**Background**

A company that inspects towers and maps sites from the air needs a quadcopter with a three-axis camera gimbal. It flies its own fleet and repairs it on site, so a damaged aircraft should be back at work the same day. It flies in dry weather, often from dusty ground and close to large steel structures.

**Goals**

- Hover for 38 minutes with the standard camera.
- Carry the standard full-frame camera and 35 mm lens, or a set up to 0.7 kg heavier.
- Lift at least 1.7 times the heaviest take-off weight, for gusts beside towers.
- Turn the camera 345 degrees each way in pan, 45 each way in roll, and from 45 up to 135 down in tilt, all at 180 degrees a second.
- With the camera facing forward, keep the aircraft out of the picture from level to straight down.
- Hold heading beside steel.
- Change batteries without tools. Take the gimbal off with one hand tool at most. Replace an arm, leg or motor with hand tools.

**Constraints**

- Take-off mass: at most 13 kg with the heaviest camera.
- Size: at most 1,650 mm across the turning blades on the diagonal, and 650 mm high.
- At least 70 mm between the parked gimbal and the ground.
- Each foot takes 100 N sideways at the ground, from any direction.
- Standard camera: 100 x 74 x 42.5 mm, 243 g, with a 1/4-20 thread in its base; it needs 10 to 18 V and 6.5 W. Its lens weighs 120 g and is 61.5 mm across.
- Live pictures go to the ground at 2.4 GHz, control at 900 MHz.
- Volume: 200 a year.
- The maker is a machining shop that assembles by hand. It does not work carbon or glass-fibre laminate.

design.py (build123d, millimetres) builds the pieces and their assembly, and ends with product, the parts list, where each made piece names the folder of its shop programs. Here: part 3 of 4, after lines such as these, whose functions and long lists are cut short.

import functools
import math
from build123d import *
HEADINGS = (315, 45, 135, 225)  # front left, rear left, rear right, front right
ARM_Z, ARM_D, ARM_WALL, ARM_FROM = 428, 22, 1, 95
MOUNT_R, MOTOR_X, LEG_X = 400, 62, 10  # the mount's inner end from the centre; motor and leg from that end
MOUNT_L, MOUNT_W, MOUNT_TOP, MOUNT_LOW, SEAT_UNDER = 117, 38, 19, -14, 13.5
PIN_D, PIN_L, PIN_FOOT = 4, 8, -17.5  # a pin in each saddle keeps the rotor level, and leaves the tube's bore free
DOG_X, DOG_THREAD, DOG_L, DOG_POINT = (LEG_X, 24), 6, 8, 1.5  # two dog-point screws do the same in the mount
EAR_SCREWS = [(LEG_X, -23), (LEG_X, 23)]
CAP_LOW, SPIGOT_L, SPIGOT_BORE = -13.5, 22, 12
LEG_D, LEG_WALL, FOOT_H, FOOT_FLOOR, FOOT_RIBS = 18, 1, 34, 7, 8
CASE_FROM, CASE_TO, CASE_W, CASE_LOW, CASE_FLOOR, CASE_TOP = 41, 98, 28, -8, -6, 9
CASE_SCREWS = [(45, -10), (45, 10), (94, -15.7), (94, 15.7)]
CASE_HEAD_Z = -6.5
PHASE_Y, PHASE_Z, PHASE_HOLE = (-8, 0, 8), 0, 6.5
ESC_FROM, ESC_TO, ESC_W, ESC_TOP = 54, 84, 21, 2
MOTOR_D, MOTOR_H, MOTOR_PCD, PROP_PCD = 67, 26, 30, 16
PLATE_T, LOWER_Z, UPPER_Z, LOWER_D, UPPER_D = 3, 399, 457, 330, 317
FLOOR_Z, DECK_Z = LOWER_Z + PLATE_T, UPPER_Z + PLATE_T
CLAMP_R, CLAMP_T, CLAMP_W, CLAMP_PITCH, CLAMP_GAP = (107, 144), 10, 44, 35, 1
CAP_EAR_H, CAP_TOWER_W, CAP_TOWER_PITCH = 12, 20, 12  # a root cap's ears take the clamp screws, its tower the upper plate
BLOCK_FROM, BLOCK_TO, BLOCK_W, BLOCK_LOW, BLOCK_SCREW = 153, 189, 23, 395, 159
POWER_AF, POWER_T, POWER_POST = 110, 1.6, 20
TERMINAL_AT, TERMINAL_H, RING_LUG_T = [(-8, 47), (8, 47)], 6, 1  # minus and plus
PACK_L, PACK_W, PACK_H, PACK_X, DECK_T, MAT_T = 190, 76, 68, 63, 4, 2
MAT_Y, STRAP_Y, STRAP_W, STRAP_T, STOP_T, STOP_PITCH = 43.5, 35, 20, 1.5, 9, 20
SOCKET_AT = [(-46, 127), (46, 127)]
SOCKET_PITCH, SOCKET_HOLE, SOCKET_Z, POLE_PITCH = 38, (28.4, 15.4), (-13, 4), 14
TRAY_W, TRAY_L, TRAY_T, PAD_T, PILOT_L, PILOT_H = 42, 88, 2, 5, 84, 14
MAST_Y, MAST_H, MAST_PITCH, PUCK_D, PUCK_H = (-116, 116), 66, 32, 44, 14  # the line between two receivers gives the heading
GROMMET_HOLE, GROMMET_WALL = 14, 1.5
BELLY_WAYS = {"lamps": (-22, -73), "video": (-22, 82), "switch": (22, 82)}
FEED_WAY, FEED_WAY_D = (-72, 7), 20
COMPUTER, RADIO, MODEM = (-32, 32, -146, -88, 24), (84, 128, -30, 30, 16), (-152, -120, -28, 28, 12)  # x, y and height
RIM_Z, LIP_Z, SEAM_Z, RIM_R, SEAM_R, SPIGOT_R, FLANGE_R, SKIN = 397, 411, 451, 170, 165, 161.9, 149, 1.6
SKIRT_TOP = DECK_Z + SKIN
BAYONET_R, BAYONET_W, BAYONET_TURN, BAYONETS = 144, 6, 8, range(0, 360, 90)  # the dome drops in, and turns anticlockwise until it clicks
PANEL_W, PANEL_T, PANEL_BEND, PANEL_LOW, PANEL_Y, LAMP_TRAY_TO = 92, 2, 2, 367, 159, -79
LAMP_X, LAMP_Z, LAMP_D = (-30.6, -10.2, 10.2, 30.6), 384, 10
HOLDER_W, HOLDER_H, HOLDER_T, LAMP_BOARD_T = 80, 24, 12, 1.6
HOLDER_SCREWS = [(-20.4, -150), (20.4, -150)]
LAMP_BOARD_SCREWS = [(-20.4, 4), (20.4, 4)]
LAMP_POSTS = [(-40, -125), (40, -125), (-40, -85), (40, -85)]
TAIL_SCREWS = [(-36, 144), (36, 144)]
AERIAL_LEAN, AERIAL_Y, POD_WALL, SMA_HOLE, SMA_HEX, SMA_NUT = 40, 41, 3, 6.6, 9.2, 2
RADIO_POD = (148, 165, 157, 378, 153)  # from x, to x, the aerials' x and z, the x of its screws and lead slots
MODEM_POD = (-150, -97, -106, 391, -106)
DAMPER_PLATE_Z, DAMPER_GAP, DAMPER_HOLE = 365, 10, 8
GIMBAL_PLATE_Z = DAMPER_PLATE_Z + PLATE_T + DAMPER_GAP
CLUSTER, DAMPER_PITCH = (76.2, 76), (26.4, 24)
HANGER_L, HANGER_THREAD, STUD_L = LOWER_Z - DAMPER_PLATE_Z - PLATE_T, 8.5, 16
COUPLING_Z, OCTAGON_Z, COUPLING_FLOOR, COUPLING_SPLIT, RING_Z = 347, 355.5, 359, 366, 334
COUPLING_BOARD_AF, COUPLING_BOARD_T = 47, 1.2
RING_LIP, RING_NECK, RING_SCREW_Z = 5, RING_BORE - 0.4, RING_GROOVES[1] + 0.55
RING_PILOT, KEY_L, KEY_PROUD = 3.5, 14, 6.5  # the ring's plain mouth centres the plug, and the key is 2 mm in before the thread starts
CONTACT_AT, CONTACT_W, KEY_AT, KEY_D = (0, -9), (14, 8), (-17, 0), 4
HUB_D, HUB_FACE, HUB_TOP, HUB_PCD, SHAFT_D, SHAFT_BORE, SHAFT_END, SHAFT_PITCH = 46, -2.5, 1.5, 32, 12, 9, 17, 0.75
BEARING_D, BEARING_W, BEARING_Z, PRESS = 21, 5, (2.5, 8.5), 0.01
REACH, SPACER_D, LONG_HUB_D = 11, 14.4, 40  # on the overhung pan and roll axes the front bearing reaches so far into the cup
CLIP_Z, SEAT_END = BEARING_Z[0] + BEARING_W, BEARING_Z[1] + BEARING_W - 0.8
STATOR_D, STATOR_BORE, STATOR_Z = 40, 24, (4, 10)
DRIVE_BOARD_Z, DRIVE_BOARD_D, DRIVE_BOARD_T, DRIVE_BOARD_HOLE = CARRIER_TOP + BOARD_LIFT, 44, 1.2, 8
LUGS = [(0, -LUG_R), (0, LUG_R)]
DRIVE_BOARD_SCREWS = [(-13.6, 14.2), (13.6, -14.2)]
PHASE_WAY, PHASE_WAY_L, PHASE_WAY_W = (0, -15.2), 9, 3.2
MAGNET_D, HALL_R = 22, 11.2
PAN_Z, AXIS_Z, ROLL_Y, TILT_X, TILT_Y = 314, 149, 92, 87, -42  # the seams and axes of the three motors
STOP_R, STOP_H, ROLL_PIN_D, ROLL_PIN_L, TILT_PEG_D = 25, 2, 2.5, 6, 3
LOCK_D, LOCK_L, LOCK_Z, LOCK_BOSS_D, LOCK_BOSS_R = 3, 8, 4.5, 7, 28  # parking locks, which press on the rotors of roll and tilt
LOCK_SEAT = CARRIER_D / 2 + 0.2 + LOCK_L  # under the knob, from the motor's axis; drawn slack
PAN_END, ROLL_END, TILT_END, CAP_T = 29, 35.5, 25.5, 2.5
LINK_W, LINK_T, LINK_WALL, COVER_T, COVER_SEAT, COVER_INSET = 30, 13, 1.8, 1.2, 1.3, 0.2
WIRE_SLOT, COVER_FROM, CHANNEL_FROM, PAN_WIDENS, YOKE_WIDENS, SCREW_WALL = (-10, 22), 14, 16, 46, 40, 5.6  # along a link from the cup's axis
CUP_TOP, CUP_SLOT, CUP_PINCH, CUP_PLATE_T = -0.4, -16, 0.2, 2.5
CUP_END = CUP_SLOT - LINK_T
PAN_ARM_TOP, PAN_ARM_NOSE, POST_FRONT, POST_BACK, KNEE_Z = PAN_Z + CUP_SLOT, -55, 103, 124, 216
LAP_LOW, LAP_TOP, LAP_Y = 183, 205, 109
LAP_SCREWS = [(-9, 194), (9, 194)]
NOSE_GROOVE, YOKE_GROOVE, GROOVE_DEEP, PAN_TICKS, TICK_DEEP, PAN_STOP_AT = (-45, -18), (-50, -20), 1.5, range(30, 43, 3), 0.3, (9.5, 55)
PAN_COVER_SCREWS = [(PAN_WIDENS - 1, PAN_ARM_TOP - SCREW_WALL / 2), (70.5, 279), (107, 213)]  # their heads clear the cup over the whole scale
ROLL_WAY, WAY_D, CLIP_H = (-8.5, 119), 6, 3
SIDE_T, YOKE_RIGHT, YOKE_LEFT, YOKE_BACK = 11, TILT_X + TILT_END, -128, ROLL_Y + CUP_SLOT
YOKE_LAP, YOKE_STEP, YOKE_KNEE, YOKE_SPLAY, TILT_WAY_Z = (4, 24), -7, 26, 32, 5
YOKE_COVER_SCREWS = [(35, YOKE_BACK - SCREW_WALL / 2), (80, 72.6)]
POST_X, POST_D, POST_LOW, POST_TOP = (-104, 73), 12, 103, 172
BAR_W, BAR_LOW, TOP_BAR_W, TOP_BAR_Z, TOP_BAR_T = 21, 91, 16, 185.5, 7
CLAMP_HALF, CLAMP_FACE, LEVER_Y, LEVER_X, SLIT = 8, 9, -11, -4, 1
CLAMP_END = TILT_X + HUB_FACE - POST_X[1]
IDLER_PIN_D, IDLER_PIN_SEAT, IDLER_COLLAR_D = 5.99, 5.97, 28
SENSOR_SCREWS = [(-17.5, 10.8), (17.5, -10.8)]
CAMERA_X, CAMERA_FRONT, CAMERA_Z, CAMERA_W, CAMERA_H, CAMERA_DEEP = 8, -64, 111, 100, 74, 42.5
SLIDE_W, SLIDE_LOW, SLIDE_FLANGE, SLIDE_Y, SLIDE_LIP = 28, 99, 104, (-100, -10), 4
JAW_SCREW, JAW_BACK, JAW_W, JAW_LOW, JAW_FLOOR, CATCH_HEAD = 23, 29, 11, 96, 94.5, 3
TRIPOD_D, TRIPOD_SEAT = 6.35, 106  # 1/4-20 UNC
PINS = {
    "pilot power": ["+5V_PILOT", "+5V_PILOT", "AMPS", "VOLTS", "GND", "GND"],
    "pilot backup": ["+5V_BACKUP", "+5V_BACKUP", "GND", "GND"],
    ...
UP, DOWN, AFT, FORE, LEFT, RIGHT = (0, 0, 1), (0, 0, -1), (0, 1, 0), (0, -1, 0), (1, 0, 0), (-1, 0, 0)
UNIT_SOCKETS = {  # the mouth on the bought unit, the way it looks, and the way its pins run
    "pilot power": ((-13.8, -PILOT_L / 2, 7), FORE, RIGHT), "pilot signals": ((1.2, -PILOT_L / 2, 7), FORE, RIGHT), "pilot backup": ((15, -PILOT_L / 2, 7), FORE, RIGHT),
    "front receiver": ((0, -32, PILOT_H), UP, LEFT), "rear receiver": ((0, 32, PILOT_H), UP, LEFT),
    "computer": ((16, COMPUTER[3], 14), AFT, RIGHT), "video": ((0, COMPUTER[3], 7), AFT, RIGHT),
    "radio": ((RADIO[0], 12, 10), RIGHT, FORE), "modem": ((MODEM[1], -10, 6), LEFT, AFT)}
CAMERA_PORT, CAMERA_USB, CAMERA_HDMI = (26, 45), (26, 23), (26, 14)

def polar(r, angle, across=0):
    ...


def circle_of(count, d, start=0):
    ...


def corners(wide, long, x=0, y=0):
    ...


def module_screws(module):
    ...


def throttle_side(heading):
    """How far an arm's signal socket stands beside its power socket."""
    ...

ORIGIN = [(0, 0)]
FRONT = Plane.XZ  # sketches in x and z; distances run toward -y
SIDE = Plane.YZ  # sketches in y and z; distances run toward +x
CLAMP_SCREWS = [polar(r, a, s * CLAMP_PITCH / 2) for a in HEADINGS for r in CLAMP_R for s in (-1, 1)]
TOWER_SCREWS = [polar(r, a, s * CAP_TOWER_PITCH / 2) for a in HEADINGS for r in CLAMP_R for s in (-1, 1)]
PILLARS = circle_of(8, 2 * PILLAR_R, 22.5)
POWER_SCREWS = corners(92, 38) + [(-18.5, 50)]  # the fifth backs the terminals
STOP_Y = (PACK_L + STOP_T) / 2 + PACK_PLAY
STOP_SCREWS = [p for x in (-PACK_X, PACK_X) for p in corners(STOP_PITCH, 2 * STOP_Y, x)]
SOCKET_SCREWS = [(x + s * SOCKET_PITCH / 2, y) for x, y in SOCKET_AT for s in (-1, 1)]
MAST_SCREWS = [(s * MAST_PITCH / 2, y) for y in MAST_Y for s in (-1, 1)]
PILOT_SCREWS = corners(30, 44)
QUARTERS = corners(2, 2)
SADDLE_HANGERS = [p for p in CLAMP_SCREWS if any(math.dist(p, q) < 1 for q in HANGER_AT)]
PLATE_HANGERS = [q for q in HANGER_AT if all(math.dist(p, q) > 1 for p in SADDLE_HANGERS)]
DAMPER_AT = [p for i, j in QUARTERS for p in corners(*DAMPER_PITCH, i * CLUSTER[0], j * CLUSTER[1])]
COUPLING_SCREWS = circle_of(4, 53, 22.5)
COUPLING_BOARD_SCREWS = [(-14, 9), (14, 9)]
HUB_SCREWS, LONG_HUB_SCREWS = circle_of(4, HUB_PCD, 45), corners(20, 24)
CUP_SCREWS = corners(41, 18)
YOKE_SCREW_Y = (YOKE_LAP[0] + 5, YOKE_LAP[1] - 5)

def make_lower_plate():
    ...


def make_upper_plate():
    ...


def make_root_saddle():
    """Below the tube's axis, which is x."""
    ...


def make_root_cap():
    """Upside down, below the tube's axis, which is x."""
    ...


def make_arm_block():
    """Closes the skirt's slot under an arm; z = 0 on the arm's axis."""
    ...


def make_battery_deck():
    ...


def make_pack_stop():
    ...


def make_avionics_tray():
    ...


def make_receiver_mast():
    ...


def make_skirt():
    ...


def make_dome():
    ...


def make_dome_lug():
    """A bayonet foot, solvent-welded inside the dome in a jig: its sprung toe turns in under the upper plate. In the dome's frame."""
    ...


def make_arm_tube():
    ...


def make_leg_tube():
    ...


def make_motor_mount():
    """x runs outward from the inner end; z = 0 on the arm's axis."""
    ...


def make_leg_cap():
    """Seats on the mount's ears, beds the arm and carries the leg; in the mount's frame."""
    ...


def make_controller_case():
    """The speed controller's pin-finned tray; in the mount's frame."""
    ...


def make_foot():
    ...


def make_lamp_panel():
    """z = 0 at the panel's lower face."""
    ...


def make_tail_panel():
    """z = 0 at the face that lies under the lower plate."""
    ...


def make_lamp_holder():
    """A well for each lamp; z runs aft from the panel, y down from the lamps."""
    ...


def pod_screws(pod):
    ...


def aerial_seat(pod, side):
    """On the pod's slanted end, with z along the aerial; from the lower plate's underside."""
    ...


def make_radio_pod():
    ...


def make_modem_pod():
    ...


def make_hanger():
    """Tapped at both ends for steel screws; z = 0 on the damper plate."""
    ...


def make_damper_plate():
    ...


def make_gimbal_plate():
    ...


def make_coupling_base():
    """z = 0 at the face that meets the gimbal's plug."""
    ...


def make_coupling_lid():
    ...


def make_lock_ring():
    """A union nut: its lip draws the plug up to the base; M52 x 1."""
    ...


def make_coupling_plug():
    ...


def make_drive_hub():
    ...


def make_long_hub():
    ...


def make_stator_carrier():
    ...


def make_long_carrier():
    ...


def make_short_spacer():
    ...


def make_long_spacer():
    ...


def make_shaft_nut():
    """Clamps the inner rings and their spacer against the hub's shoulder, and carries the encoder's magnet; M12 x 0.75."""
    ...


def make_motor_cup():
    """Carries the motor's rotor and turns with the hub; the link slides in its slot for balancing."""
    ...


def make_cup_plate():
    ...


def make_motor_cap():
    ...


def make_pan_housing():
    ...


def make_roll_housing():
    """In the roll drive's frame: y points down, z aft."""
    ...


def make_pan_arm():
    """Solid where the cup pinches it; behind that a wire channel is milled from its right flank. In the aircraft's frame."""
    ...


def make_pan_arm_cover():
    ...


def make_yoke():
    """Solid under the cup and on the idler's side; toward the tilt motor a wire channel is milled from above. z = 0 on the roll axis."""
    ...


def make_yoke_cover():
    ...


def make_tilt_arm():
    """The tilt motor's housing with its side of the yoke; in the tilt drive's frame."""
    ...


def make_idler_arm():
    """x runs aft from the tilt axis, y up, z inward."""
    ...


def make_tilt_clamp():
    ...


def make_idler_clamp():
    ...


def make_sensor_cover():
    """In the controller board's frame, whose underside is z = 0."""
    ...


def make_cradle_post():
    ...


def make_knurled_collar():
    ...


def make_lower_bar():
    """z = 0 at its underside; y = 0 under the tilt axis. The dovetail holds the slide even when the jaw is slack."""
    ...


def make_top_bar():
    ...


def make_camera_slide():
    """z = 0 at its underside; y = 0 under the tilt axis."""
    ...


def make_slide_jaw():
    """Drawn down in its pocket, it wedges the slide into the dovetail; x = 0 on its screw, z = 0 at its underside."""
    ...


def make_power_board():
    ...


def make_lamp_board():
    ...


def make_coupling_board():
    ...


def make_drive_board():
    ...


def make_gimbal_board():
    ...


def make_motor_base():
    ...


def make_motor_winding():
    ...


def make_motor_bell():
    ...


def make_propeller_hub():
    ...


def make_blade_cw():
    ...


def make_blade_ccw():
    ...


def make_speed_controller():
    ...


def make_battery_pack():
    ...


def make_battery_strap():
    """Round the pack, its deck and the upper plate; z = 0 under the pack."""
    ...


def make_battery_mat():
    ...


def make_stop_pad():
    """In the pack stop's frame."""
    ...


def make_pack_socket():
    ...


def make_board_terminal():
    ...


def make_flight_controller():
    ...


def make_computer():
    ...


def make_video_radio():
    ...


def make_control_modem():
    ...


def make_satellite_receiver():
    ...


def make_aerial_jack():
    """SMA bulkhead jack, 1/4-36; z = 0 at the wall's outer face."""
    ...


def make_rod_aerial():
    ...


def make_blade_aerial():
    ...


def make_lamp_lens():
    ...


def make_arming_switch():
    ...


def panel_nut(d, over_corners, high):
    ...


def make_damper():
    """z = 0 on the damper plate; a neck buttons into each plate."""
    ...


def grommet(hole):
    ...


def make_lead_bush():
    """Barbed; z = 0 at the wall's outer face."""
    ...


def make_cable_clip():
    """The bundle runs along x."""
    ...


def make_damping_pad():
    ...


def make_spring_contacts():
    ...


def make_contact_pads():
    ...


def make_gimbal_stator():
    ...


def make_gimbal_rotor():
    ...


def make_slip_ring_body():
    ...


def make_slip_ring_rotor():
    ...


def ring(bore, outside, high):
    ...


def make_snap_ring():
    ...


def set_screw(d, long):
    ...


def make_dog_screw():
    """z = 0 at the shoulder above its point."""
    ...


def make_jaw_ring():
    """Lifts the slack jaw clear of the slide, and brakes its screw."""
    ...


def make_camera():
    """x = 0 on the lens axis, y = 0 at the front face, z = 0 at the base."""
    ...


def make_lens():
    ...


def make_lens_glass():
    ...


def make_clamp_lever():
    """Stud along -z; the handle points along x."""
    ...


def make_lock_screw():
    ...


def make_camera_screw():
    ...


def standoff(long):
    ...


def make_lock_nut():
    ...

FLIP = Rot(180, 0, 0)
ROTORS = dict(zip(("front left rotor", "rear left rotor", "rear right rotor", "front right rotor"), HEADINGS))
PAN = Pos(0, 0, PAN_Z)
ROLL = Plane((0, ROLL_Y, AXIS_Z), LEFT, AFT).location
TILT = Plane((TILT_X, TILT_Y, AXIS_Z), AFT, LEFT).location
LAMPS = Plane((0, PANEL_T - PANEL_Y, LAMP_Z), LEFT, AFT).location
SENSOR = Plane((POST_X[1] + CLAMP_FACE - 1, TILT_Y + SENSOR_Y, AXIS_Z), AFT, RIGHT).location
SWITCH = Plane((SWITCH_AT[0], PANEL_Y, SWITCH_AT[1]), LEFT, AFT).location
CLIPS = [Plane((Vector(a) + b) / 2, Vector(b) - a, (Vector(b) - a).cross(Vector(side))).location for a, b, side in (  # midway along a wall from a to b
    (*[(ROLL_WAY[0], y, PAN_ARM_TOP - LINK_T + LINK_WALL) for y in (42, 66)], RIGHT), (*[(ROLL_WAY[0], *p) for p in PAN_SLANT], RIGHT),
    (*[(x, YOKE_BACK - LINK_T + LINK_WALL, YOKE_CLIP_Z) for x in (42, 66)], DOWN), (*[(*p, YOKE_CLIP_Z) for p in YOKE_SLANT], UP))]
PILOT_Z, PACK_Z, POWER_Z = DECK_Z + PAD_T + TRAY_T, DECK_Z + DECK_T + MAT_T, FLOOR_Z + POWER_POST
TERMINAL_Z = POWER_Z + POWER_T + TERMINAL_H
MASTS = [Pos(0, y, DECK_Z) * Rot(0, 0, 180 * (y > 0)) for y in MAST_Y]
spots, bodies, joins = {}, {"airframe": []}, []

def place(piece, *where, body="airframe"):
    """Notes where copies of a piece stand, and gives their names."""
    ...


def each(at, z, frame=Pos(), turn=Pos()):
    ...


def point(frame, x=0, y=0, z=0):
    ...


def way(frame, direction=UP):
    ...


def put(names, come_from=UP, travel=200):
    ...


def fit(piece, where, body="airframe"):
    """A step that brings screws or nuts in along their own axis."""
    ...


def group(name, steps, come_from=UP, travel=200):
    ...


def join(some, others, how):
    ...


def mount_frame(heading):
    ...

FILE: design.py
def chassis_steps():
    plate = place("Lower plate", Pos(0, 0, LOWER_Z))
    saddles = place("Root saddle", *[Rot(0, 0, a) * Pos(r, 0, ARM_Z) for a in HEADINGS for r in CLAMP_R])
    pins = place("Root pin", *[spot * Pos(0, 0, PIN_FOOT) for spot in spots["Root saddle"]])
    grommets = place("Grommet", *each(BELLY_WAYS.values(), LOWER_Z)) + place("Feed grommet", Pos(*FEED_WAY, LOWER_Z))
    board, terminals = place("Power board", Pos(0, 0, POWER_Z)), place("Board terminal", *each(TERMINAL_AT, POWER_Z + POWER_T))
    join(pins, saddles, "glue"), join(terminals, board, "solder")
    modules = [name for piece in ("Computer", "Video radio", "Control modem") for name in place(piece, Pos(0, 0, FLOOR_Z))]
    return [
        {"put": plate}, put(saddles), put(pins),
        fit("Button screw M3x8", each([p for p in CLAMP_SCREWS if p not in SADDLE_HANGERS], LOWER_Z, turn=FLIP)),
        fit("Stud", each(SADDLE_HANGERS, LOWER_Z + (PLATE_T - STUD_L) / 2, turn=FLIP)),
        put(place("Hanger", *each(SADDLE_HANGERS + PLATE_HANGERS, LOWER_Z - HANGER_L)), DOWN), fit("Button screw M3x10", each(PLATE_HANGERS, FLOOR_Z)),
        put(grommets),
        put(place("Arm block", *[Rot(0, 0, a) * Pos(0, 0, ARM_Z) for a in HEADINGS])),
        fit("Forming screw 2.9x9.5", each([polar(BLOCK_SCREW, a) for a in HEADINGS], LOWER_Z, turn=FLIP)),
        put(place("Lamp post", *each(LAMP_POSTS, PANEL_LOW + PANEL_T)), DOWN), fit("Button screw M3x8", each(LAMP_POSTS, FLOOR_Z)),
        put(place("Pillar", *each(PILLARS, FLOOR_Z)) + place("Board post", *each(POWER_SCREWS, FLOOR_Z)) + modules),
        fit("Button screw M3x8", each(PILLARS + POWER_SCREWS + [p for m in (COMPUTER, RADIO, MODEM) for p in module_screws(m)], LOWER_Z, turn=FLIP)),
        *group("power board", [{"put": board}, put(terminals)]), fit("Button screw M3x8", each(POWER_SCREWS, POWER_Z + POWER_T))]


def belly_steps():
    steps, belly = [], Pos(0, 0, LOWER_Z)
    for pod, piece, aerial in ((RADIO_POD, "Radio pod", "Rod aerial"), (MODEM_POD, "Modem pod", "Blade aerial")):
        inner = [{"put": place(piece, belly)}]
        for side in (-1, 1):
            seat = belly * aerial_seat(pod, side)
            inner += [put(place("Aerial jack", seat), way(seat, DOWN), 50), fit("Aerial nut", [seat]), fit(aerial, [seat * Pos(0, 0, SMA_NUT)])]
        steps += [*group(piece.lower(), inner, DOWN), fit("Forming screw 2.9x9.5", each(pod_screws(pod), FLOOR_Z))]
    panel = place("Lamp panel", Pos(0, 0, PANEL_LOW))
    lenses = place("Lamp lens", *each([(x, 0) for x in LAMP_X], -PANEL_T, LAMPS, FLIP))
    board = LAMPS * Pos(0, 0, HOLDER_T + LAMP_BOARD_T) * FLIP
    join(lenses, panel, "glue")
    steps += group("lamps", [
        {"put": panel}, put(lenses, FORE), put(place("Lamp holder", LAMPS), AFT), fit("Forming screw 2.9x9.5", each(HOLDER_SCREWS, PANEL_LOW, turn=FLIP)),
        put(place("Lamp board", board), AFT), fit("Forming screw 2.2x6.5", each(LAMP_BOARD_SCREWS, 0, board, FLIP))], DOWN)
    steps.append(fit("Button screw M3x8", each(LAMP_POSTS, PANEL_LOW, turn=FLIP)))
    tail = place("Tail panel", belly)
    steps += group("tail", [{"put": tail}, put(place("Arming switch", SWITCH), AFT), fit("Switch nut", [SWITCH * Pos(0, 0, -PANEL_T) * FLIP])], DOWN)
    return steps + [fit("Button screw M3x10", each(TAIL_SCREWS, LOWER_Z - PANEL_T, turn=FLIP)), fit("Lock nut", each(TAIL_SCREWS, FLOOR_Z))]


def arm_steps(rotor, heading):
    frame = mount_frame(heading)
    seat, leg = frame * Pos(MOTOR_X, 0, MOUNT_TOP), frame * Pos(LEG_X, 0, -ARM_Z)
    mount, cap, case, controller = (place(piece, frame) for piece in ("Motor mount", "Leg cap", "Controller case", "Speed controller"))
    motor = place("Motor base", seat) + place("Motor winding", seat) + place("Motor bearing", seat * Pos(0, 0, 1.5), seat * Pos(0, 0, 15)) + place("Motor bell", seat, body=rotor)
    arm = place("Arm tube", frame * Pos(ARM_FROM - MOUNT_R, 0, 0) * Rot(0, 90, 0))
    tube, foot = place("Leg tube", leg * Pos(0, 0, FOOT_FLOOR)), place("Foot", leg)
    bushes = place("Lead bush", *each([(y, PHASE_Z) for y in PHASE_Y], CASE_TO, frame * SIDE.location))
    join(controller, case, "glue"), join(bushes, case, "press"), join(tube, cap, "glue"), join(foot, tube, "press")
    return group(f"{rotor} arm", [
        {"put": mount}, put(motor), fit("Sunk screw M3x10", each(circle_of(4, MOTOR_PCD, 45), SEAT_UNDER - MOUNT_TOP, seat, FLIP)),
        put(arm, way(frame, RIGHT)),
        *group(f"{rotor} leg", [{"put": cap}, put(tube, DOWN), put(foot, DOWN)], DOWN), fit("Cap screw M4x12", each(EAR_SCREWS, CAP_LOW, frame, FLIP)),
        fit("Dog screw", each([(x, 0) for x in DOG_X], ARM_D / 2, frame)),
        *group(f"{rotor} controller", [{"put": case}, put(controller), put(bushes, way(frame, LEFT))], DOWN),
        fit("Cap screw M2.5x25", each(CASE_SCREWS, CASE_HEAD_Z, frame, FLIP))], UP, 500)


def deck_steps():
    caps = place("Root cap", *[Rot(0, 0, a) * Pos(r, 0, ARM_Z) * FLIP for a in HEADINGS for r in CLAMP_R])
    join([f"Arm tube-{k // 2 + 1}" for k in range(8)], caps, "clamp")  # two screws draw each cap toward its saddle
    plate, masts = place("Upper plate", Pos(0, 0, UPPER_Z)), place("Receiver mast", *MASTS)
    pads, tray = place("Damping pad", *each(corners(28, 68), DECK_Z)), place("Avionics tray", Pos(0, 0, DECK_Z + PAD_T))
    receivers = place("Satellite receiver", *[mast * Pos(0, 0, MAST_H) for mast in MASTS])
    join(pads, plate, "glue"), join(pads, tray, "glue"), join(receivers, masts, "glue")
    decks, mats = place("Battery deck", *each([(-PACK_X, 0), (PACK_X, 0)], DECK_Z)), place("Battery mat", *each(corners(2 * PACK_X, 2 * MAT_Y), DECK_Z + DECK_T))
    stops = place("Pack stop", *[Pos(x, 0, DECK_Z + DECK_T) * Rot(0, 0, a) * Pos(0, STOP_Y, 0) for x in (-PACK_X, PACK_X) for a in (0, 180)])
    sponges, straps = place("Stop pad", *spots["Pack stop"]), place("Battery strap", *each(corners(2 * PACK_X, 2 * STRAP_Y), PACK_Z))
    join(mats, sorted(2 * decks), "glue"), join(sponges, stops, "glue")
    return [
        put(caps), fit("Cap screw M3x20", each(CLAMP_SCREWS, ARM_Z + CAP_EAR_H)),
        *group("upper deck", [
            {"put": plate}, put(decks), put(stops), fit("Forming screw 2.9x16", each(STOP_SCREWS, UPPER_Z, turn=FLIP)), put(pads + mats + sponges),
            put(masts), fit("Forming screw 2.9x9.5", each(MAST_SCREWS, UPPER_Z, turn=FLIP)),
            put(place("Pack socket", *each(SOCKET_AT, UPPER_Z)), DOWN), fit("Button screw M3x8", each(SOCKET_SCREWS, DECK_Z)),
            {"put": straps, "in_place": "threaded"}]),
        fit("Button screw M3x10", each(TOWER_SCREWS, DECK_Z)), fit("Button screw M5x6", each(TERMINAL_AT, TERMINAL_Z + RING_LUG_T)),
        *group("avionics", [{"put": tray}, put(place("Flight controller", Pos(0, 0, PILOT_Z))), fit("Button screw M3x6", each(PILOT_SCREWS, DECK_Z + PAD_T, turn=FLIP))]),
        put(receivers)]


def suspension_steps():
    base, board = place("Coupling base", Pos(0, 0, COUPLING_Z)), place("Coupling board", Pos(0, 0, COUPLING_FLOOR))
    key, contacts = place("Key pin", Pos(*KEY_AT, COUPLING_Z - KEY_PROUD)), place("Spring contacts", Pos(*CONTACT_AT, COUPLING_Z + 1.5))
    join(key, base, "press"), join(contacts, board, "solder")
    plates = [Pos(i * CLUSTER[0], j * CLUSTER[1], DAMPER_PLATE_Z) * Rot(0, 0, 90 - 90 * j) for i, j in QUARTERS]
    return [
        *group("suspension", [
            {"put": base}, put(key, DOWN), *group("contacts", [{"put": board}, put(contacts, DOWN)]),
            fit("Cap screw M2x5", each(COUPLING_BOARD_SCREWS, COUPLING_FLOOR + COUPLING_BOARD_T)),
            put(place("Coupling lid", Pos(0, 0, COUPLING_SPLIT))), put(place("Gimbal plate", Pos(0, 0, GIMBAL_PLATE_Z))),
            fit("Button screw M3x20", each(COUPLING_SCREWS, GIMBAL_PLATE_Z + PLATE_T)),
            put(place("Damper", *each(DAMPER_AT, DAMPER_PLATE_Z + PLATE_T)), DOWN), put(place("Damper plate", *plates), DOWN)], DOWN),
        fit("Cap screw M3x8", each(SADDLE_HANGERS + PLATE_HANGERS, DAMPER_PLATE_Z, turn=FLIP))]


def drive_steps(name, housing, frame, fixed, moving, cup=None):
    """One gimbal drive, built aside and slid into its housing; a weak retaining compound keeps it there while its cap is off."""
    back, front, reach = way(frame), way(frame, DOWN), REACH if cup else 0
    at = lambda z: frame * Pos(0, 0, z)
    carrier, stator = place("Long carrier" if reach else "Stator carrier", frame, body=fixed), place("Gimbal stator", frame, body=fixed)
    hub, nut = place("Long hub" if reach else "Drive hub", cup or frame, body=moving), place("Shaft nut", frame, body=moving)
    magnet = place("Encoder magnet", at(SHAFT_END - 2), body=moving)
    clips = place("Snap ring", *[at(z) for z in sorted({CLIP_Z - reach, CLIP_Z})], body=fixed)
    sleeve = place("Long spacer" if reach else "Short spacer", at(CLIP_Z - reach), body=moving)
    seats = at(BEARING_Z[0] - reach), at(BEARING_Z[1])
    outer, inner = place("Drive bearing outer", *seats, body=fixed), place("Drive bearing inner", *seats, body=moving)
    join(carrier, housing, "glue"), join(stator, carrier, "glue"), join(magnet, nut, "glue"), join(outer, carrier, "press")
    return group(f"{name} drive", [
        {"put": carrier}, *[put([clip], side) for clip, side in zip(clips, (front, back))],
        put([outer[0], inner[0]], front), put(sleeve, back), put([outer[1], inner[1]], back), put(stator, front),
        *([put(hub, front)] if reach else rotor_steps(name, hub, frame, moving)), *group(f"{name} nut", [{"put": nut}, put(magnet, back)], back),
        put(place("Drive board", at(DRIVE_BOARD_Z), body=fixed), back),
        fit("Cap screw M2x5", each(DRIVE_BOARD_SCREWS, DRIVE_BOARD_Z + DRIVE_BOARD_T, frame), fixed)], front)


def rotor_steps(name, holder, frame, body, pins=()):
    bonded = [*place("Gimbal rotor", frame, body=body), *pins]
    join(bonded, holder, "glue")
    return group(f"{name} rotor", [{"put": holder}, put(bonded, way(frame))], way(frame, DOWN))


def cup_steps(name, frame, body, pins=()):
    return [*rotor_steps(name, place("Motor cup", frame, body=body), frame, body, pins), fit("Sunk screw M2.5x6", each(LONG_HUB_SCREWS, CUP_SLOT, frame, FLIP), body)]


def pinch_steps(frame, body):
    face = CUP_END - CUP_PLATE_T
    return [put(place("Cup plate", frame * Pos(0, 0, face), body=body), way(frame, DOWN)), fit("Sunk screw M2.5x8", each(CUP_SCREWS, face, frame, FLIP), body)]


def pan_motor_steps():
    housing = place("Pan housing", PAN)
    drive = drive_steps("pan", housing, PAN, "airframe", "pan link", PAN)
    capsule = place("Slip ring body", PAN) + place("Slip ring rotor", PAN, body="pan link")
    disc, pads = place("Coupling plug", PAN * Pos(0, 0, PAN_END)), place("Contact pads", Pos(*CONTACT_AT, COUPLING_Z - 7))
    join(capsule[:1], ["Drive board-1"], "glue"), join(pads, disc, "glue")
    return [{"put": housing}, *drive, put(capsule), put(place("Lock ring", Pos(0, 0, RING_Z))), *group("plug", [{"put": disc}, put(pads, DOWN)]),
            fit("Sunk screw M2.5x20", each(LUGS, COUPLING_Z)), *cup_steps("pan", PAN, "pan link")]


def cradle_steps():
    """The tilt motor with the camera's cradle on it."""
    on = dict(body="cradle")
    tilt_side, idler_side = Pos(POST_X[1], TILT_Y, AXIS_Z), Pos(POST_X[0], TILT_Y, AXIS_Z) * Rot(0, 180, 0)
    post_at = [(x, TILT_Y) for x in POST_X]
    arm = place("Tilt arm", TILT, body="roll link")
    drive = drive_steps("tilt", arm, TILT, "roll link", "cradle")
    clamps = place("Idler clamp", idler_side, **on) + place("Tilt clamp", tilt_side, **on)
    posts, pin = place("Cradle post", *each(post_at, POST_LOW), **on), place("Idler pin", idler_side * Pos(6.4, 0, 0) * Rot(0, 90, 0), **on)
    levers = [Plane((x + s * LEVER_X, TILT_Y + LEVER_Y, AXIS_Z), DOWN, (-s, 0, 0)).location for x, s in zip(POST_X, (-1, 1))]
    jaw = [(CAMERA_X - JAW_SCREW, TILT_Y)]
    join(posts, clamps, "clamp"), join(pin, clamps[:1], "press")
    return [
        {"put": arm}, *drive, fit("Lock screw", [Pos(TILT_X + LOCK_Z, TILT_Y, AXIS_Z + LOCK_SEAT)], "roll link"),
        put(clamps[1:], RIGHT), fit("Sunk screw M2.5x6", each(HUB_SCREWS, HUB_FACE + CLAMP_FACE - CLAMP_END, TILT, FLIP), "cradle"),
        put(place("Gimbal board", SENSOR, **on), RIGHT), put(place("Sensor cover", SENSOR, **on), RIGHT), fit("Cap screw M2x10", each(SENSOR_SCREWS, 7.2, SENSOR), "cradle"),
        *group("cradle frame", [
            {"put": place("Lower bar", Pos(0, TILT_Y, BAR_LOW), **on)}, put(posts), fit("Sunk screw M5x20", each(post_at, BAR_LOW, turn=FLIP), "cradle"),
            put(place("Jaw ring", *each(jaw, (JAW_FLOOR + JAW_LOW) / 2), **on)), put(place("Slide jaw", *each(jaw, JAW_LOW), **on)),
            fit("Button screw M4x12", each(jaw, BAR_LOW, turn=FLIP), "cradle")], DOWN),
        *group("idler", [{"put": clamps[:1]}, put(pin, RIGHT)]), *[fit("Clamp lever", [lever], "cradle") for lever in levers],
        put(place("Knurled collar", *each(post_at, POST_TOP), **on)), put(place("Top bar", Pos(0, TILT_Y, TOP_BAR_Z), **on)),
        fit("Sunk screw M5x30", each(post_at, TOP_BAR_Z + TOP_BAR_T), "cradle")]


def gimbal_steps():
    pan, roll, slot = dict(body="pan link"), dict(body="roll link"), ROLL * Rot(0, 0, 90)
    housing, cover = place("Roll housing", ROLL, **pan), LINK_W / 2 - COVER_SEAT + COVER_T
    flank, idler = SIDE.offset(-cover).location, Plane((YOKE_LEFT, TILT_Y, AXIS_Z), AFT, LEFT).location
    under, lid = AXIS_Z - LINK_W / 2 + 3.5, AXIS_Z + cover
    pin = place("Roll stop pin", slot * Pos(STOP_R, 0, STOP_H - ROLL_PIN_L), **roll)
    steps = [
        *pan_motor_steps(), put(place("Pan arm", Pos(), **pan), DOWN), put(place("Cable clip", *CLIPS[:2], **pan), RIGHT), *pinch_steps(PAN, "pan link"),
        fit("Button screw M3x6", each([PAN_STOP_AT], PAN_ARM_TOP - LINK_T, turn=FLIP), "pan link"),
        *group("roll motor", [{"put": housing}, *drive_steps("roll", housing, ROLL, "pan link", "roll link", slot), *cup_steps("roll", slot, "roll link", pin),
                              fit("Lock screw", [Plane((LOCK_SEAT, ROLL_Y + LOCK_Z, AXIS_Z), AFT, LEFT).location], "pan link")], DOWN),
        fit("Sunk screw M3x10", each(LAP_SCREWS, -POST_FRONT, FRONT.location), "pan link"),
        put(place("Yoke", Pos(0, 0, AXIS_Z), **roll), FORE), put(place("Cable clip", *CLIPS[2:], **roll)), *pinch_steps(slot, "roll link"),
        *group("tilt motor", cradle_steps(), FORE), fit("Cap screw M3x10", each([(YOKE_RIGHT - SIDE_T / 2, y) for y in YOKE_SCREW_Y], under, turn=FLIP), "roll link")]
    arm, seat = place("Idler arm", idler, **roll), idler * Pos(0, 0, SIDE_T - 5.5)
    outer, inner = place("Idler bearing outer", seat, **roll), place("Idler bearing inner", seat, body="cradle")
    join(outer, arm, "press")
    join([f"Cable clip-{k}" for k in (1, 2, 3, 4)], 2 * ["Pan arm-1"] + 2 * ["Yoke-1"], "glue")
    return group("gimbal", [
        *steps, *group("idler arm", [{"put": arm}, put(outer + inner, LEFT)], RIGHT),
        fit("Cap screw M3x10", each([(YOKE_LEFT + SIDE_T / 2, y) for y in YOKE_SCREW_Y], under, turn=FLIP), "roll link"),
        put(place("Motor cap", ROLL * Pos(0, 0, ROLL_END), **pan), AFT), fit("Sunk screw M2.5x25", each(LUGS, ROLL_END + CAP_T, ROLL), "pan link"),
        put(place("Motor cap", TILT * Pos(0, 0, TILT_END), **roll), LEFT), fit("Sunk screw M2.5x16", each(LUGS, TILT_END + CAP_T, TILT), "roll link"),
        put(place("Yoke cover", Pos(0, 0, lid - COVER_T), **roll), LEFT), fit("Cap screw M2x5", each(YOKE_COVER_SCREWS, lid), "roll link"),
        put(place("Pan arm cover", flank, **pan), AFT), fit("Cap screw M2x5", each(PAN_COVER_SCREWS, 0, flank, FLIP), "pan link")], DOWN, 60) + [
        fit("Set screw", [Plane((0, RING_NECK / 2 + 4, RING_Z + RING_SCREW_Z), LEFT, AFT).location])]


def camera_steps():
    on = dict(body="cradle")
    mount = Plane((CAMERA_X, CAMERA_FRONT - 3, CAMERA_Z + CAMERA_H / 2), LEFT, FORE).location
    camera, slide = place("Camera", Pos(CAMERA_X, CAMERA_FRONT, CAMERA_Z), **on), place("Camera slide", Pos(CAMERA_X, TILT_Y, SLIDE_LOW), **on)
    return group("camera", [
        {"put": camera + place("Lens", mount, **on) + place("Lens glass", mount, **on)}, put(slide, DOWN),
        fit("Camera screw", each([(CAMERA_X, TILT_Y)], TRIPOD_SEAT, turn=FLIP), "cradle")], FORE) + [
        fit("Cap screw M3x8", each([(CAMERA_X, TILT_Y)], BAR_LOW + CATCH_HEAD, turn=FLIP), "cradle")]


def canopy_steps():
    packs = place("Battery pack", *each([(-PACK_X, 0), (PACK_X, 0)], PACK_Z))
    dome, lugs = place("Dome", Pos(0, 0, SEAM_Z)), place("Dome lug", *[Pos(0, 0, SEAM_Z) * Rot(0, 0, a + BAYONET_TURN) for a in BAYONETS])
    join([f"Battery strap-{k}" for k in (1, 2, 3, 4)], sorted(2 * packs), "tie")  # each lies open until its pack is in, and is drawn tight through its buckle and shut by hook and loop
    join(lugs, dome, "glue"), join(lugs, ["Upper plate-1"], "snap")
    return [
        put(place("Skirt", Pos(0, 0, RIM_Z))), fit("Button screw M3x10", each(PILLARS, SKIRT_TOP)), put(packs),
        {"group": "dome", "steps": [{"put": dome}, put(lugs, DOWN)]}, {**put(["@dome"]), "turn": {"at": [0, 0, SEAM_Z], "axis": UP, "angle": -BAYONET_TURN}}]


def propeller_steps(rotor, heading):
    seat = mount_frame(heading) * Pos(MOTOR_X, 0, MOUNT_TOP + MOTOR_H) * Rot(0, 0, 90)
    blades = place("Blade CW" if heading % 180 == 135 else "Blade CCW", seat, seat * Rot(0, 0, 180), body=rotor)
    return [put(place("Propeller hub", seat, body=rotor) + blades), fit("Cap screw M3x16", each(circle_of(4, PROP_PCD, 45), 11.5, seat), rotor)]


# Rails
#   44.4 V, 35 A in hover, 50 A in a long climb, 85 A for seconds: two 6S packs in series, pack leads, main lead, the power board's shunt, one lead to each arm
#   15 V, fused 4 A, on four pins a pole: a converter of its own, gimbal feed, spring contacts, slip ring, the three drive boards, gimbal board; camera and accessories fused 1 A
#   15 V: a second converter; computer lead and radio lead fused 1 A each
#   5 V, fused 2 A: a third converter, for nothing but the flight controller with its satellite receivers
#   5 V: a fourth converter; the flight controller's second input fused 2 A, modem 2 A, lamps 0.5 A
# Drives and sensors
#   each rotor motor: its speed controller, by three phase leads; throttle from the flight controller by the signal lead and the arm lead
#   each gimbal motor: the DRV8313 of its drive board, by the stator leads; a shunt measures its current, and two Hall sensors read the shaft's magnet
#   the cradle's attitude: the MPU-6000 on the gimbal board, which commands the drives over the CAN bus and triggers the camera
#   live view and camera settings: USB 2.0 from the camera through the gimbal's leads, slip ring and coupling to the computer, and by Ethernet to the radio
#   CAN, USB and Ethernet wires are twisted in pairs
# Stop
#   the flight controller starts disarmed, and latches each long press of the arming button while it stands on the ground; pulling a pack's plug cuts everything
POWER = "Power board-1"
COLOURS = {"GND": "black", "CANH": "yellow", "CANL": "green", "USB_DN": "blue"}
LOADED = ["GND", *PINS["phases"]]


def plug(board, ref, **more):
    return {"board": board, "ref": ref, **more}


def end(on, by, frame, at, out, row, **more):
    return {"on": on, "by": by, "at": point(frame, *at), "out": way(frame, out), "row": way(frame, row), **more}


def unit_plug(on, port, z, **more):
    at, out, row = UNIT_SOCKETS[port]
    return end(on, f"JST GH {len(PINS[port])}", Pos(0, 0, z), at, out, row, **more)


def stuck(on, at, along):
    return {"by": "tape", "on": on, "at": list(at), "along": list(along)}

def lead(name, after, a, b, port, gauge, amps, route, holds=None, cover=None):
    """Pin to pin from a to b; amps on each supply and return wire."""
    wires = [[net, f"a.{k}", f"b.{k}", f"AWG{gauge} {COLOURS.get(net, 'red' if net[0] == '+' else 'white')} PTFE", amps if net[0] == "+" or net in LOADED else 0.02]
             for k, net in enumerate(PINS[port], 1)]
    return {"name": name, "after": after, "ends": {"a": a, "b": b}, "holds": holds or {}, "runs": [{"via": ["a", *route, "b"], **({"cover": cover} if cover else {})}], "wires": wires}


def supply_harnesses():
    heavy, amps, here, out = "8 mm2 {} silicone", 50, Pos(), []
    low, top = (UPPER_Z + z for z in SOCKET_Z)
    cups = [[end(f"Pack socket-{k}", "solder", here, (x + s * POLE_PITCH / 2, y, low), DOWN, LEFT) for s in (-1, 1)] for k, (x, y) in enumerate(SOCKET_AT, 1)]
    for k, ((x, y), nets) in enumerate(zip(SOCKET_AT, (("GND", "MID"), ("MID", "PACK"))), 1):
        out.append({"name": f"Pack lead {k}", "after": "Battery pack-1",
                    "ends": {"a": end(f"Battery pack-{k}", "lead", here, (math.copysign(PACK_X, x), PACK_L / 2, PACK_Z + 50), AFT, LEFT, pitch=6),
                             "b": end(f"Pack socket-{k}", "AS150", here, (x, y, top), UP, LEFT, keyed="both packs are alike, and either socket takes either")},
                    "runs": [["a", 56, "b"]], "wires": [[nets[0], "a.1", "b.1", heavy.format("black"), amps], [nets[1], "a.2", "b.2", heavy.format("red"), amps]]})
    for k, (pole, net, colour, cup) in enumerate((("minus", "GND", "black", cups[0][0]), ("plus", "PACK", "red", cups[1][1])), 1):
        lug = end(f"Board terminal-{k}", "ring M5", here, (*TERMINAL_AT[k - 1], TERMINAL_Z), AFT, UP, after="@upper deck")
        out.append({"name": f"Main lead {pole}", "after": "Pack socket-1", "ends": {"a": cup, "b": lug}, "runs": [["a", 100, "b"]], "wires": [[net, "a.1", "b.1", heavy.format(colour), amps]]})
    return out + [
        {"name": "Series link", "after": "Pack socket-1", "ends": {"a": cups[0][1], "b": cups[1][0]}, "runs": [["a", 110, "b"]], "wires": [["MID", "a.1", "b.1", heavy.format("blue"), amps]]}]


def arm_harnesses(k, rotor, heading):
    frame, controller = mount_frame(heading), f"Speed controller-{k}"
    beside, root = math.copysign(6, throttle_side(heading)), dict(after=f"@{rotor} arm")
    phases = [{"name": f"Motor {k} phase {net}", "after": f"@{rotor} controller",
               "ends": {"a": end(f"Motor base-{k}", "lead", frame, (MOTOR_X + 25, y, MOUNT_TOP + 2.5), LEFT, AFT), "b": end(controller, "bullet", frame, (ESC_TO, y, PHASE_Z), LEFT, AFT)},
               "runs": [["a", 39, point(frame, CASE_TO + 7, y, 10), "b"]], "wires": [[net, "a.1", "b.1", "AWG16 orange silicone", 15]]}
              for net, y in zip(PINS["phases"], PHASE_Y)]
    return phases + [{  # its slack in the tube lets the controller's case down far enough to reach the motor's screws
        "name": f"Arm lead {k}", "after": f"@{rotor} controller",
        "ends": {"power": plug(POWER, f"J{1 + k}", fitted_in_place=True, **root), "signal": plug(POWER, f"J{5 + k}", keyed="reaches only its own socket", **root),
                 "esc": end(controller, "lead", frame, (ESC_FROM, 0, -1.5), RIGHT, AFT)},
        "holds": {"fork": {"at": point(frame, ARM_FROM - MOUNT_R - 3, beside), "along": way(frame, LEFT)},
                  "mouth": {"by": "glue", "on": f"Arm tube-{k}", "at": point(frame, ARM_FROM - MOUNT_R + 4, beside), "along": way(frame, LEFT)}},
        "runs": [["power", 23, "fork"], {"via": ["signal", 39, "fork"], "cover": "twisted"},
                 {"via": ["fork", 7, "mouth", 385, *[point(frame, x, -beside * (-1) ** n) for n, x in enumerate(range(-265, 30, 36))], "esc"], "cover": "braid"}],
        "wires": [["GND", "power.1", "esc.1", "AWG14 black silicone", 12.5], ["VBAT", "power.2", "esc.4", "AWG14 red silicone", 12.5],
                  [f"ESC{k}", "signal.1", "esc.2", "AWG26 white PTFE", 0.02], ["GND", "signal.2", "esc.3", "AWG26 black PTFE", 0.02]]}]


def avionics_harnesses():
    pilot, plate, under = "Flight controller-1", "Lower plate-1", LOWER_Z - 2
    through = {name: [[x, y, FLOOR_Z + 6], [x, y, LOWER_Z - 4]] for name, (x, y) in BELLY_WAYS.items()}
    loop = lambda port: [UNIT_SOCKETS[port][0][0], -72, UPPER_Z - 7]
    own = dict(keyed="reaches only its own socket")
    out = [
        lead("Pilot power lead", "@avionics", plug(POWER, "J10", **own), unit_plug(pilot, "pilot power", PILOT_Z), "pilot power", 26, 0.35, [75, loop("pilot power")]),
        lead("Pilot backup lead", "@avionics", plug(POWER, "J18", **own), unit_plug(pilot, "pilot backup", PILOT_Z, **own), "pilot backup", 26, 0.35, [75, loop("pilot backup")]),
        lead("Pilot signal lead", "@avionics", plug(POWER, "J11"), unit_plug(pilot, "pilot signals", PILOT_Z), "pilot signals", 28, 0.1, [75, loop("pilot signals")], cover="twisted"),
        *[lead(f"{port.capitalize()} lead", "Satellite receiver-1", end(f"Satellite receiver-{k}", "lead", mast, (0, PUCK_D / 2 + 1, MAST_H + 4), AFT, LEFT),
               unit_plug(pilot, port, PILOT_Z, **own), port, 28, 0.1, [45, "mast", 90], {"mast": {"tie": f"Receiver mast-{k}", "at": point(mast, 0, 9.2, 38), "along": DOWN}})
          for k, (port, mast) in enumerate(zip(("front receiver", "rear receiver"), MASTS), 1)],
        lead("Computer lead", "@power board", plug(POWER, "J12"), unit_plug("Computer-1", "computer", FLOOR_Z), "computer", 28, 0.7, [31], cover="twisted"),
        lead("Radio lead", "@power board", plug(POWER, "J13"), unit_plug("Video radio-1", "radio", FLOOR_Z), "radio", 28, 0.4, [34], cover="twisted"),
        lead("Modem lead", "@power board", plug(POWER, "J14", **own), unit_plug("Control modem-1", "modem", FLOOR_Z), "modem", 28, 0.4, [66]),
        lead("Lamp lead", "@lamps", plug(POWER, "J15"), plug("Lamp board-1", "J1"), "lamps", 28, 0.08, [70, *through["lamps"], "belly", 42],
             {"belly": stuck(plate, (BELLY_WAYS["lamps"][0] + 2, -103, under), FORE)}, "braid"),
        lead("Switch lead", "@tail", plug(POWER, "J16", **own), end("Arming switch-1", "solder", SWITCH, (0, 0, -20), DOWN, LEFT, pitch=5), "switch", 28, 0.02,
             [75, *through["switch"], "belly", 38], {"belly": stuck(plate, (BELLY_WAYS["switch"][0], 108, under), AFT)}, "braid"),
        lead("Gimbal feed", "@suspension", plug(POWER, "J17"), plug("Coupling board-1", "J1"), "gimbal feed", 26, 0.5,
             [105, [*FEED_WAY, FLOOR_Z + 6], [*FEED_WAY, LOWER_Z - 4], [-58, 3, COUPLING_SPLIT + 4]], cover="braid"),
        {"name": "Video lead", "after": "@suspension", "ends": {"a": unit_plug("Computer-1", "video", FLOOR_Z, **own), "b": plug("Coupling board-1", "J2")},
         "holds": {name: stuck(plate, (-34, y, FLOOR_Z + 1.5), AFT) for name, y in (("front", -40), ("rear", 40))},
         "runs": [["a", 65, "front", 81, "rear", 135, *through["video"], [-6, 60, COUPLING_SPLIT], "b"]],
         "cables": [{"kind": "3x0.08 screened USB cable", "d": 2.2, "from": "a", "to": "b",
                     "cores": [[net, str(k), str(k), COLOURS.get(net, "white"), 0.02] for k, net in enumerate(PINS["video"], 1)]}]}]
    jacks = [(pod, on, module, side) for pod, on, module in ((RADIO_POD, "Video radio-1", RADIO), (MODEM_POD, "Control modem-1", MODEM)) for side in (-1, 1)]
    for k, (pod, on, module, side) in enumerate(jacks, 1):
        out.append({"name": f"Aerial lead {k}", "after": "@radio pod" if pod is RADIO_POD else "@modem pod",
                    "ends": {"a": end(f"Aerial jack-{k}", "lead", Pos(0, 0, LOWER_Z) * aerial_seat(pod, side), (0, 0, -POD_WALL - 5), DOWN, LEFT),
                             "b": end(on, "U.FL", Pos(0, 0, FLOOR_Z), (module[1] - 5, side * 12, module[4]), UP, AFT, exit=LEFT)},
                    "runs": [["a", 64 if pod is RADIO_POD else 42, "b"]], "cables": [{"kind": "coax", "d": 1.13, "from": "a", "to": "b"}]})
    return out


def gimbal_harnesses():
    top, threaded = DRIVE_BOARD_Z + DRIVE_BOARD_T, dict(fitted_in_place=True, keyed="both sockets are on the same bus")
    inlet, outlet = ([plug(f"Drive board-{k}", ref, **threaded) for k in (1, 2, 3)] for ref in ("J1", "J2"))
    down_shaft = lambda frame, low: [point(frame, -7, 0, top + 2.5), point(frame, -2, 0, top + 1.5), point(frame, 0, 0, top - 4), point(frame, 0, 0, low)]
    clips = [{"by": f"Cable clip-{k}", "at": point(clip, z=CLIP_H), "along": way(clip, LEFT)} for k, clip in enumerate(CLIPS, 1)]
    side_x, back = YOKE_RIGHT - 4.2, Pos(CAMERA_X, CAMERA_FRONT + CAMERA_DEEP, CAMERA_Z)
    stators = [lead(f"{axis.capitalize()} stator leads", f"Drive board-{k}", end(f"Gimbal stator-{k}", "lead", frame, (*PHASE_WAY, STATOR_Z[1] + 1.5), UP, LEFT),
                    plug(f"Drive board-{k}", "J3", out=way(frame, DOWN)), "phases", 28, 0.8, [8], cover="sleeve") for k, (axis, frame) in enumerate((("pan", PAN), ("roll", ROLL), ("tilt", TILT)), 1)]
    return stators + [
        lead("Contact lead", "Slip ring body-1", end("Contact pads-1", "lead", Pos(*CONTACT_AT, COUPLING_Z), (-CONTACT_W[0] / 2, 0, -5.7), RIGHT, AFT), inlet[0], "gimbal", 28, 0.5,
             [70, point(PAN, -12, -3, top + 7), point(PAN, -8, 11, top + 7), point(PAN, 10, 13, top + 6), point(PAN, 19, 6, top + 3)], cover="twisted"),
        lead("Slip ring lead", "Slip ring body-1", outlet[0], end("Slip ring body-1", "lead", PAN, (0, 0, top + 3), UP, AFT), "gimbal", 28, 0.38, [17]),
        lead("Pan arm lead", "@roll motor", end("Slip ring rotor-1", "lead", PAN, (0, 0, 0), DOWN, LEFT), inlet[1], "gimbal", 28, 0.38,
             [76, [0, 1, PAN_ARM_TOP], [0, COVER_FROM, PAN_ARM_TOP - 8.5], "arm", 71, [-9, 77, 284], "slant", 140, [-9, 116, 216], [*ROLL_WAY, LAP_LOW + 4], [*ROLL_WAY, AXIS_Z + 18], point(ROLL, 8, -10, 29), point(ROLL, 19, -5, 25)],
             {"arm": clips[0], "slant": clips[1]}, "braid"),
        lead("Yoke lead", "Cable clip-3", outlet[1], {**inlet[2], "after": "@tilt motor"}, "gimbal", 28, 0.25,
             [110, *down_shaft(ROLL, -REACH), [1, YOKE_BACK, AXIS_Z], [COVER_FROM, YOKE_BACK - 8.5, AXIS_Z], "yoke", 53, [76, YOKE_BACK - 8.5, AXIS_Z + 8], "splay", 85, [side_x - 1, YOKE_KNEE - 2, AXIS_Z + TILT_WAY_Z],
              [side_x, YOKE_LAP[0], AXIS_Z + TILT_WAY_Z], point(TILT, 22, TILT_WAY_Z, TILT_END - 4)],
             {"yoke": clips[2], "splay": clips[3]}, "braid"),
        lead("Cradle lead", "Gimbal board-1", outlet[2], plug("Gimbal board-1", "J1", fitted_in_place=True), "gimbal", 28, 0.13, [57, *down_shaft(TILT, 3), point(TILT, 8, 0, -4.5)], cover="twisted"),
        lead("Camera lead", "@camera", plug("Gimbal board-1", "J2"), end("Camera-1", "Micro-Fit 2x3", back, (CAMERA_PORT[0], 0, CAMERA_PORT[1]), AFT, UP), "camera", 28, 0.45, [75], cover="braid"),
        {"name": "Camera video lead", "after": "@camera", "ends": {"a": plug("Gimbal board-1", "J3"), "b": end("Camera-1", "USB-C", back, (CAMERA_USB[0], 0, CAMERA_USB[1]), AFT, LEFT)},
         "runs": [["a", 80, "b"]], "cables": [{"kind": "USB cable", "d": 2.4, "from": "a", "to": "b", "amps": 0.1}]}]


def harnesses():
    arms = [harness for k, rotor in enumerate(ROTORS.items(), 1) for harness in arm_harnesses(k, *rotor)]
    return supply_harnesses() + arms + avionics_harnesses() + gimbal_harnesses()


# ================================================================ the product
ALU, HARD_ALU, SHEET, LAMINATE = "aluminium 6061-T6", "aluminium 7075-T6", "aluminium 5052-H32", "phenolic laminate"
BLACK, BRIGHT, CARBON, NYLON, WHITE, G10 = "black anodised", "aluminium", "#303033 plastic", "#1e1e20 plastic", "#f0eeee plastic", "#8a9a6a plastic"
STAINLESS, DARK = "stainless steel", "blackened steel"
MOTOR = "outrunner motor 6007, 160 rpm/V, 48 V 940 W"
PROPELLER = "folding propeller 21 x 9 inch"
GIMBAL_MOTOR = "frameless gimbal motor 4006, 11 ohm, 15 V 7 W"
SLIP_RING = "capsule slip ring 7.8 mm, 12 ways, 1.5 A, with a USB 2.0 pair"
CAMERA = "full-frame camera 10-18 V 6.5 W with 35 mm lens"


def made(folder, material, finish):
    return {"folder": folder, "material": material, "finish": finish}


def unit(name, finish, material, grams, **more):
    return {"bought": name, "finish": finish, "material": material, "grams": grams, **more}


def thread(male, d, pitch, start, end, at=(0, 0)):
    return {"male": male, "d": d, "pitch": pitch, "from": [*at, start], "to": [*at, end]}


def tapped(d, at, start, end):
    return [thread(False, d, 0.5, start, end, p) for p in at]


def spacer(long):
    return unit(f"hexagon standoff M3 x {long}, tapped at both ends", BRIGHT, "aluminium", round(0.06 * long, 1), threads=tapped(3, ORIGIN, 0, 9) + tapped(3, ORIGIN, long, long - 9))


def copies(piece, shape):
    return [spot * shape for spot in spots[piece]]


def rotor_turns(turns):
    return {rotor: 360 * turns * (-1 if heading % 180 == 135 else 1) for rotor, heading in ROTORS.items()}


if __name__ == "__main__":
    order = [*chassis_steps(), *belly_steps(), *suspension_steps(), *[step for rotor in ROTORS.items() for step in arm_steps(*rotor)], *deck_steps(),
             *gimbal_steps(), *camera_steps(), *canopy_steps(), *[step for rotor in ROTORS.items() for step in propeller_steps(*rotor)]]
    assembly = Compound(children=[
        *copies("Lower plate", make_lower_plate()),  # Lower plate
        *copies("Upper plate", make_upper_plate()),  # Upper plate
        *copies("Root saddle", make_root_saddle()),  # Root saddle
        *copies("Root cap", make_root_cap()),  # Root cap
        *copies("Arm block", make_arm_block()),  # Arm block
        *copies("Battery deck", make_battery_deck()),  # Battery deck
        *copies("Pack stop", make_pack_stop()),  # Pack stop
        *copies("Avionics tray", make_avionics_tray()),  # Avionics tray
        *copies("Receiver mast", make_receiver_mast()),  # Receiver mast
        *copies("Skirt", make_skirt()),  # Skirt
        *copies("Dome", make_dome()),  # Dome
        *copies("Dome lug", make_dome_lug()),  # Dome lug
        *copies("Arm tube", make_arm_tube()),  # Arm tube
        *copies("Leg tube", make_leg_tube()),  # Leg tube
        *copies("Motor mount", make_motor_mount()),  # Motor mount
        *copies("Leg cap", make_leg_cap()),  # Leg cap
        *copies("Controller case", make_controller_case()),  # Controller case
        *copies("Foot", make_foot()),  # Foot
        *copies("Lamp panel", make_lamp_panel()),  # Lamp panel
        *copies("Tail panel", make_tail_panel()),  # Tail panel
        *copies("Lamp holder", make_lamp_holder()),  # Lamp holder
        *copies("Radio pod", make_radio_pod()),  # Radio pod
        *copies("Modem pod", make_modem_pod()),  # Modem pod
        *copies("Hanger", make_hanger()),  # Hanger
        *copies("Damper plate", make_damper_plate()),  # Damper plate
        *copies("Gimbal plate", make_gimbal_plate()),  # Gimbal plate
        *copies("Coupling base", make_coupling_base()),  # Coupling base
        *copies("Coupling lid", make_coupling_lid()),  # Coupling lid
        *copies("Lock ring", make_lock_ring()),  # Lock ring
        *copies("Coupling plug", make_coupling_plug()),  # Coupling plug
        *copies("Drive hub", make_drive_hub()),  # Drive hub
        *copies("Stator carrier", make_stator_carrier()),  # Stator carrier
        *copies("Long hub", make_long_hub()),  # Long hub
        *copies("Long carrier", make_long_carrier()),  # Long carrier
        *copies("Short spacer", make_short_spacer()),  # Short spacer
        *copies("Long spacer", make_long_spacer()),  # Long spacer
        *copies("Shaft nut", make_shaft_nut()),  # Shaft nut
        *copies("Motor cup", make_motor_cup()),  # Motor cup
        *copies("Cup plate", make_cup_plate()),  # Cup plate
        *copies("Motor cap", make_motor_cap()),  # Motor cap
        *copies("Pan housing", make_pan_housing()),  # Pan housing
        *copies("Roll housing", make_roll_housing()),  # Roll housing
        *copies("Pan arm", make_pan_arm()),  # Pan arm
        *copies("Yoke", make_yoke()),  # Yoke
        *copies("Tilt arm", make_tilt_arm()),  # Tilt arm
        *copies("Idler arm", make_idler_arm()),  # Idler arm
        *copies("Tilt clamp", make_tilt_clamp()),  # Tilt clamp
        *copies("Idler clamp", make_idler_clamp()),  # Idler clamp
        *copies("Cradle post", make_cradle_post()),  # Cradle post
        *copies("Knurled collar", make_knurled_collar()),  # Knurled collar
        *copies("Lower bar", make_lower_bar()),  # Lower bar
        *copies("Top bar", make_top_bar()),  # Top bar
        *copies("Camera slide", make_camera_slide()),  # Camera slide
        *copies("Slide jaw", make_slide_jaw()),  # Slide jaw
        *copies("Pan arm cover", make_pan_arm_cover()),  # Pan arm cover
        *copies("Yoke cover", make_yoke_cover()),  # Yoke cover
        *copies("Sensor cover", make_sensor_cover()),  # Sensor cover
        *copies("Power board", make_power_board()),  # Power board
        *copies("Lamp board", make_lamp_board()),  # Lamp board
        *copies("Coupling board", make_coupling_board()),  # Coupling board
        *copies("Drive board", make_drive_board()),  # Drive board
        *copies("Gimbal board", make_gimbal_board()),  # Gimbal board
        *copies("Motor base", make_motor_base()),  # Motor base
        *copies("Motor winding", make_motor_winding()),  # Motor winding
        *copies("Motor bearing", ring(6, 15, 5)),  # Motor bearing
        *copies("Motor bell", make_motor_bell()),  # Motor bell
        *copies("Propeller hub", make_propeller_hub()),  # Propeller hub
        *copies("Blade CW", make_blade_cw()),  # Blade CW
        *copies("Blade CCW", make_blade_ccw()),  # Blade CCW
        *copies("Speed controller", make_speed_controller()),  # Speed controller
        *copies("Battery pack", make_battery_pack()),  # Battery pack
        *copies("Battery mat", make_battery_mat()),  # Battery mat
        *copies("Stop pad", make_stop_pad()),  # Stop pad
        *copies("Lead bush", make_lead_bush()),  # Lead bush
        *copies("Battery strap", make_battery_strap()),  # Battery strap
        *copies("Pack socket", make_pack_socket()),  # Pack socket
        *copies("Board terminal", make_board_terminal()),  # Board terminal
        *copies("Flight controller", make_flight_controller()),  # Flight controller
        *copies("Computer", make_computer()),  # Computer
        *copies("Video radio", make_video_radio()),  # Video radio
        *copies("Control modem", make_control_modem()),  # Control modem
        *copies("Satellite receiver", make_satellite_receiver()),  # Satellite receiver
        *copies("Aerial jack", make_aerial_jack()),  # Aerial jack
        *copies("Aerial nut", panel_nut(6.35, SMA_HEX, SMA_NUT)),  # Aerial nut
        *copies("Rod aerial", make_rod_aerial()),  # Rod aerial
        *copies("Blade aerial", make_blade_aerial()),  # Blade aerial
        *copies("Lamp lens", make_lamp_lens()),  # Lamp lens
        *copies("Arming switch", make_arming_switch()),  # Arming switch
        *copies("Switch nut", panel_nut(12, 16.1, 2.5)),  # Switch nut
        *copies("Damper", make_damper()),  # Damper
        *copies("Damping pad", make_damping_pad()),  # Damping pad
        *copies("Cable clip", make_cable_clip()),  # Cable clip
        *copies("Grommet", grommet(GROMMET_HOLE)),  # Grommet
        *copies("Feed grommet", grommet(FEED_WAY_D)),  # Feed grommet
        *copies("Spring contacts", make_spring_contacts()),  # Spring contacts
        *copies("Contact pads", make_contact_pads()),  # Contact pads
        *copies("Gimbal stator", make_gimbal_stator()),  # Gimbal stator
        *copies("Gimbal rotor", make_gimbal_rotor()),  # Gimbal rotor
        *copies("Drive bearing outer", ring(15.5, BEARING_D, BEARING_W)),  # Drive bearing outer
        *copies("Drive bearing inner", ring(SHAFT_D, 14.9, BEARING_W)),  # Drive bearing inner
        *copies("Idler bearing outer", ring(8.6, 13, 5)),  # Idler bearing outer
        *copies("Idler bearing inner", ring(6, 8.2, 5)),  # Idler bearing inner
        *copies("Snap ring", make_snap_ring()),  # Snap ring
        *copies("Encoder magnet", ring(17, MAGNET_D, 2)),  # Encoder magnet
        *copies("Slip ring body", make_slip_ring_body()),  # Slip ring body
        *copies("Slip ring rotor", make_slip_ring_rotor()),  # Slip ring rotor
        *copies("Key pin", ring(0, KEY_D, KEY_L)),  # Key pin
        *copies("Root pin", ring(0, PIN_D, PIN_L)),  # Root pin
        *copies("Roll stop pin", ring(0, ROLL_PIN_D, ROLL_PIN_L)),  # Roll stop pin
        *copies("Set screw", set_screw(2.5, 4)),  # Set screw
        *copies("Dog screw", make_dog_screw()),  # Dog screw
        *copies("Stud", set_screw(3, STUD_L)),  # Stud
        *copies("Idler pin", ring(0, IDLER_PIN_D, 12)),  # Idler pin
        *copies("Clamp lever", make_clamp_lever()),  # Clamp lever
        *copies("Lock screw", make_lock_screw()),  # Lock screw
        *copies("Jaw ring", make_jaw_ring()),  # Jaw ring
        *copies("Camera", make_camera()),  # Camera
        *copies("Lens", make_lens()),  # Lens
        *copies("Lens glass", make_lens_glass()),  # Lens glass
        *copies("Camera screw", make_camera_screw()),  # Camera screw
        *copies("Pillar", standoff(UPPER_Z - FLOOR_Z)),  # Pillar
        *copies("Board post", standoff(POWER_POST)),  # Board post
        *copies("Lamp post", standoff(LOWER_Z - PANEL_LOW - PANEL_T)),  # Lamp post
        *copies("Lock nut", make_lock_nut()),  # Lock nut
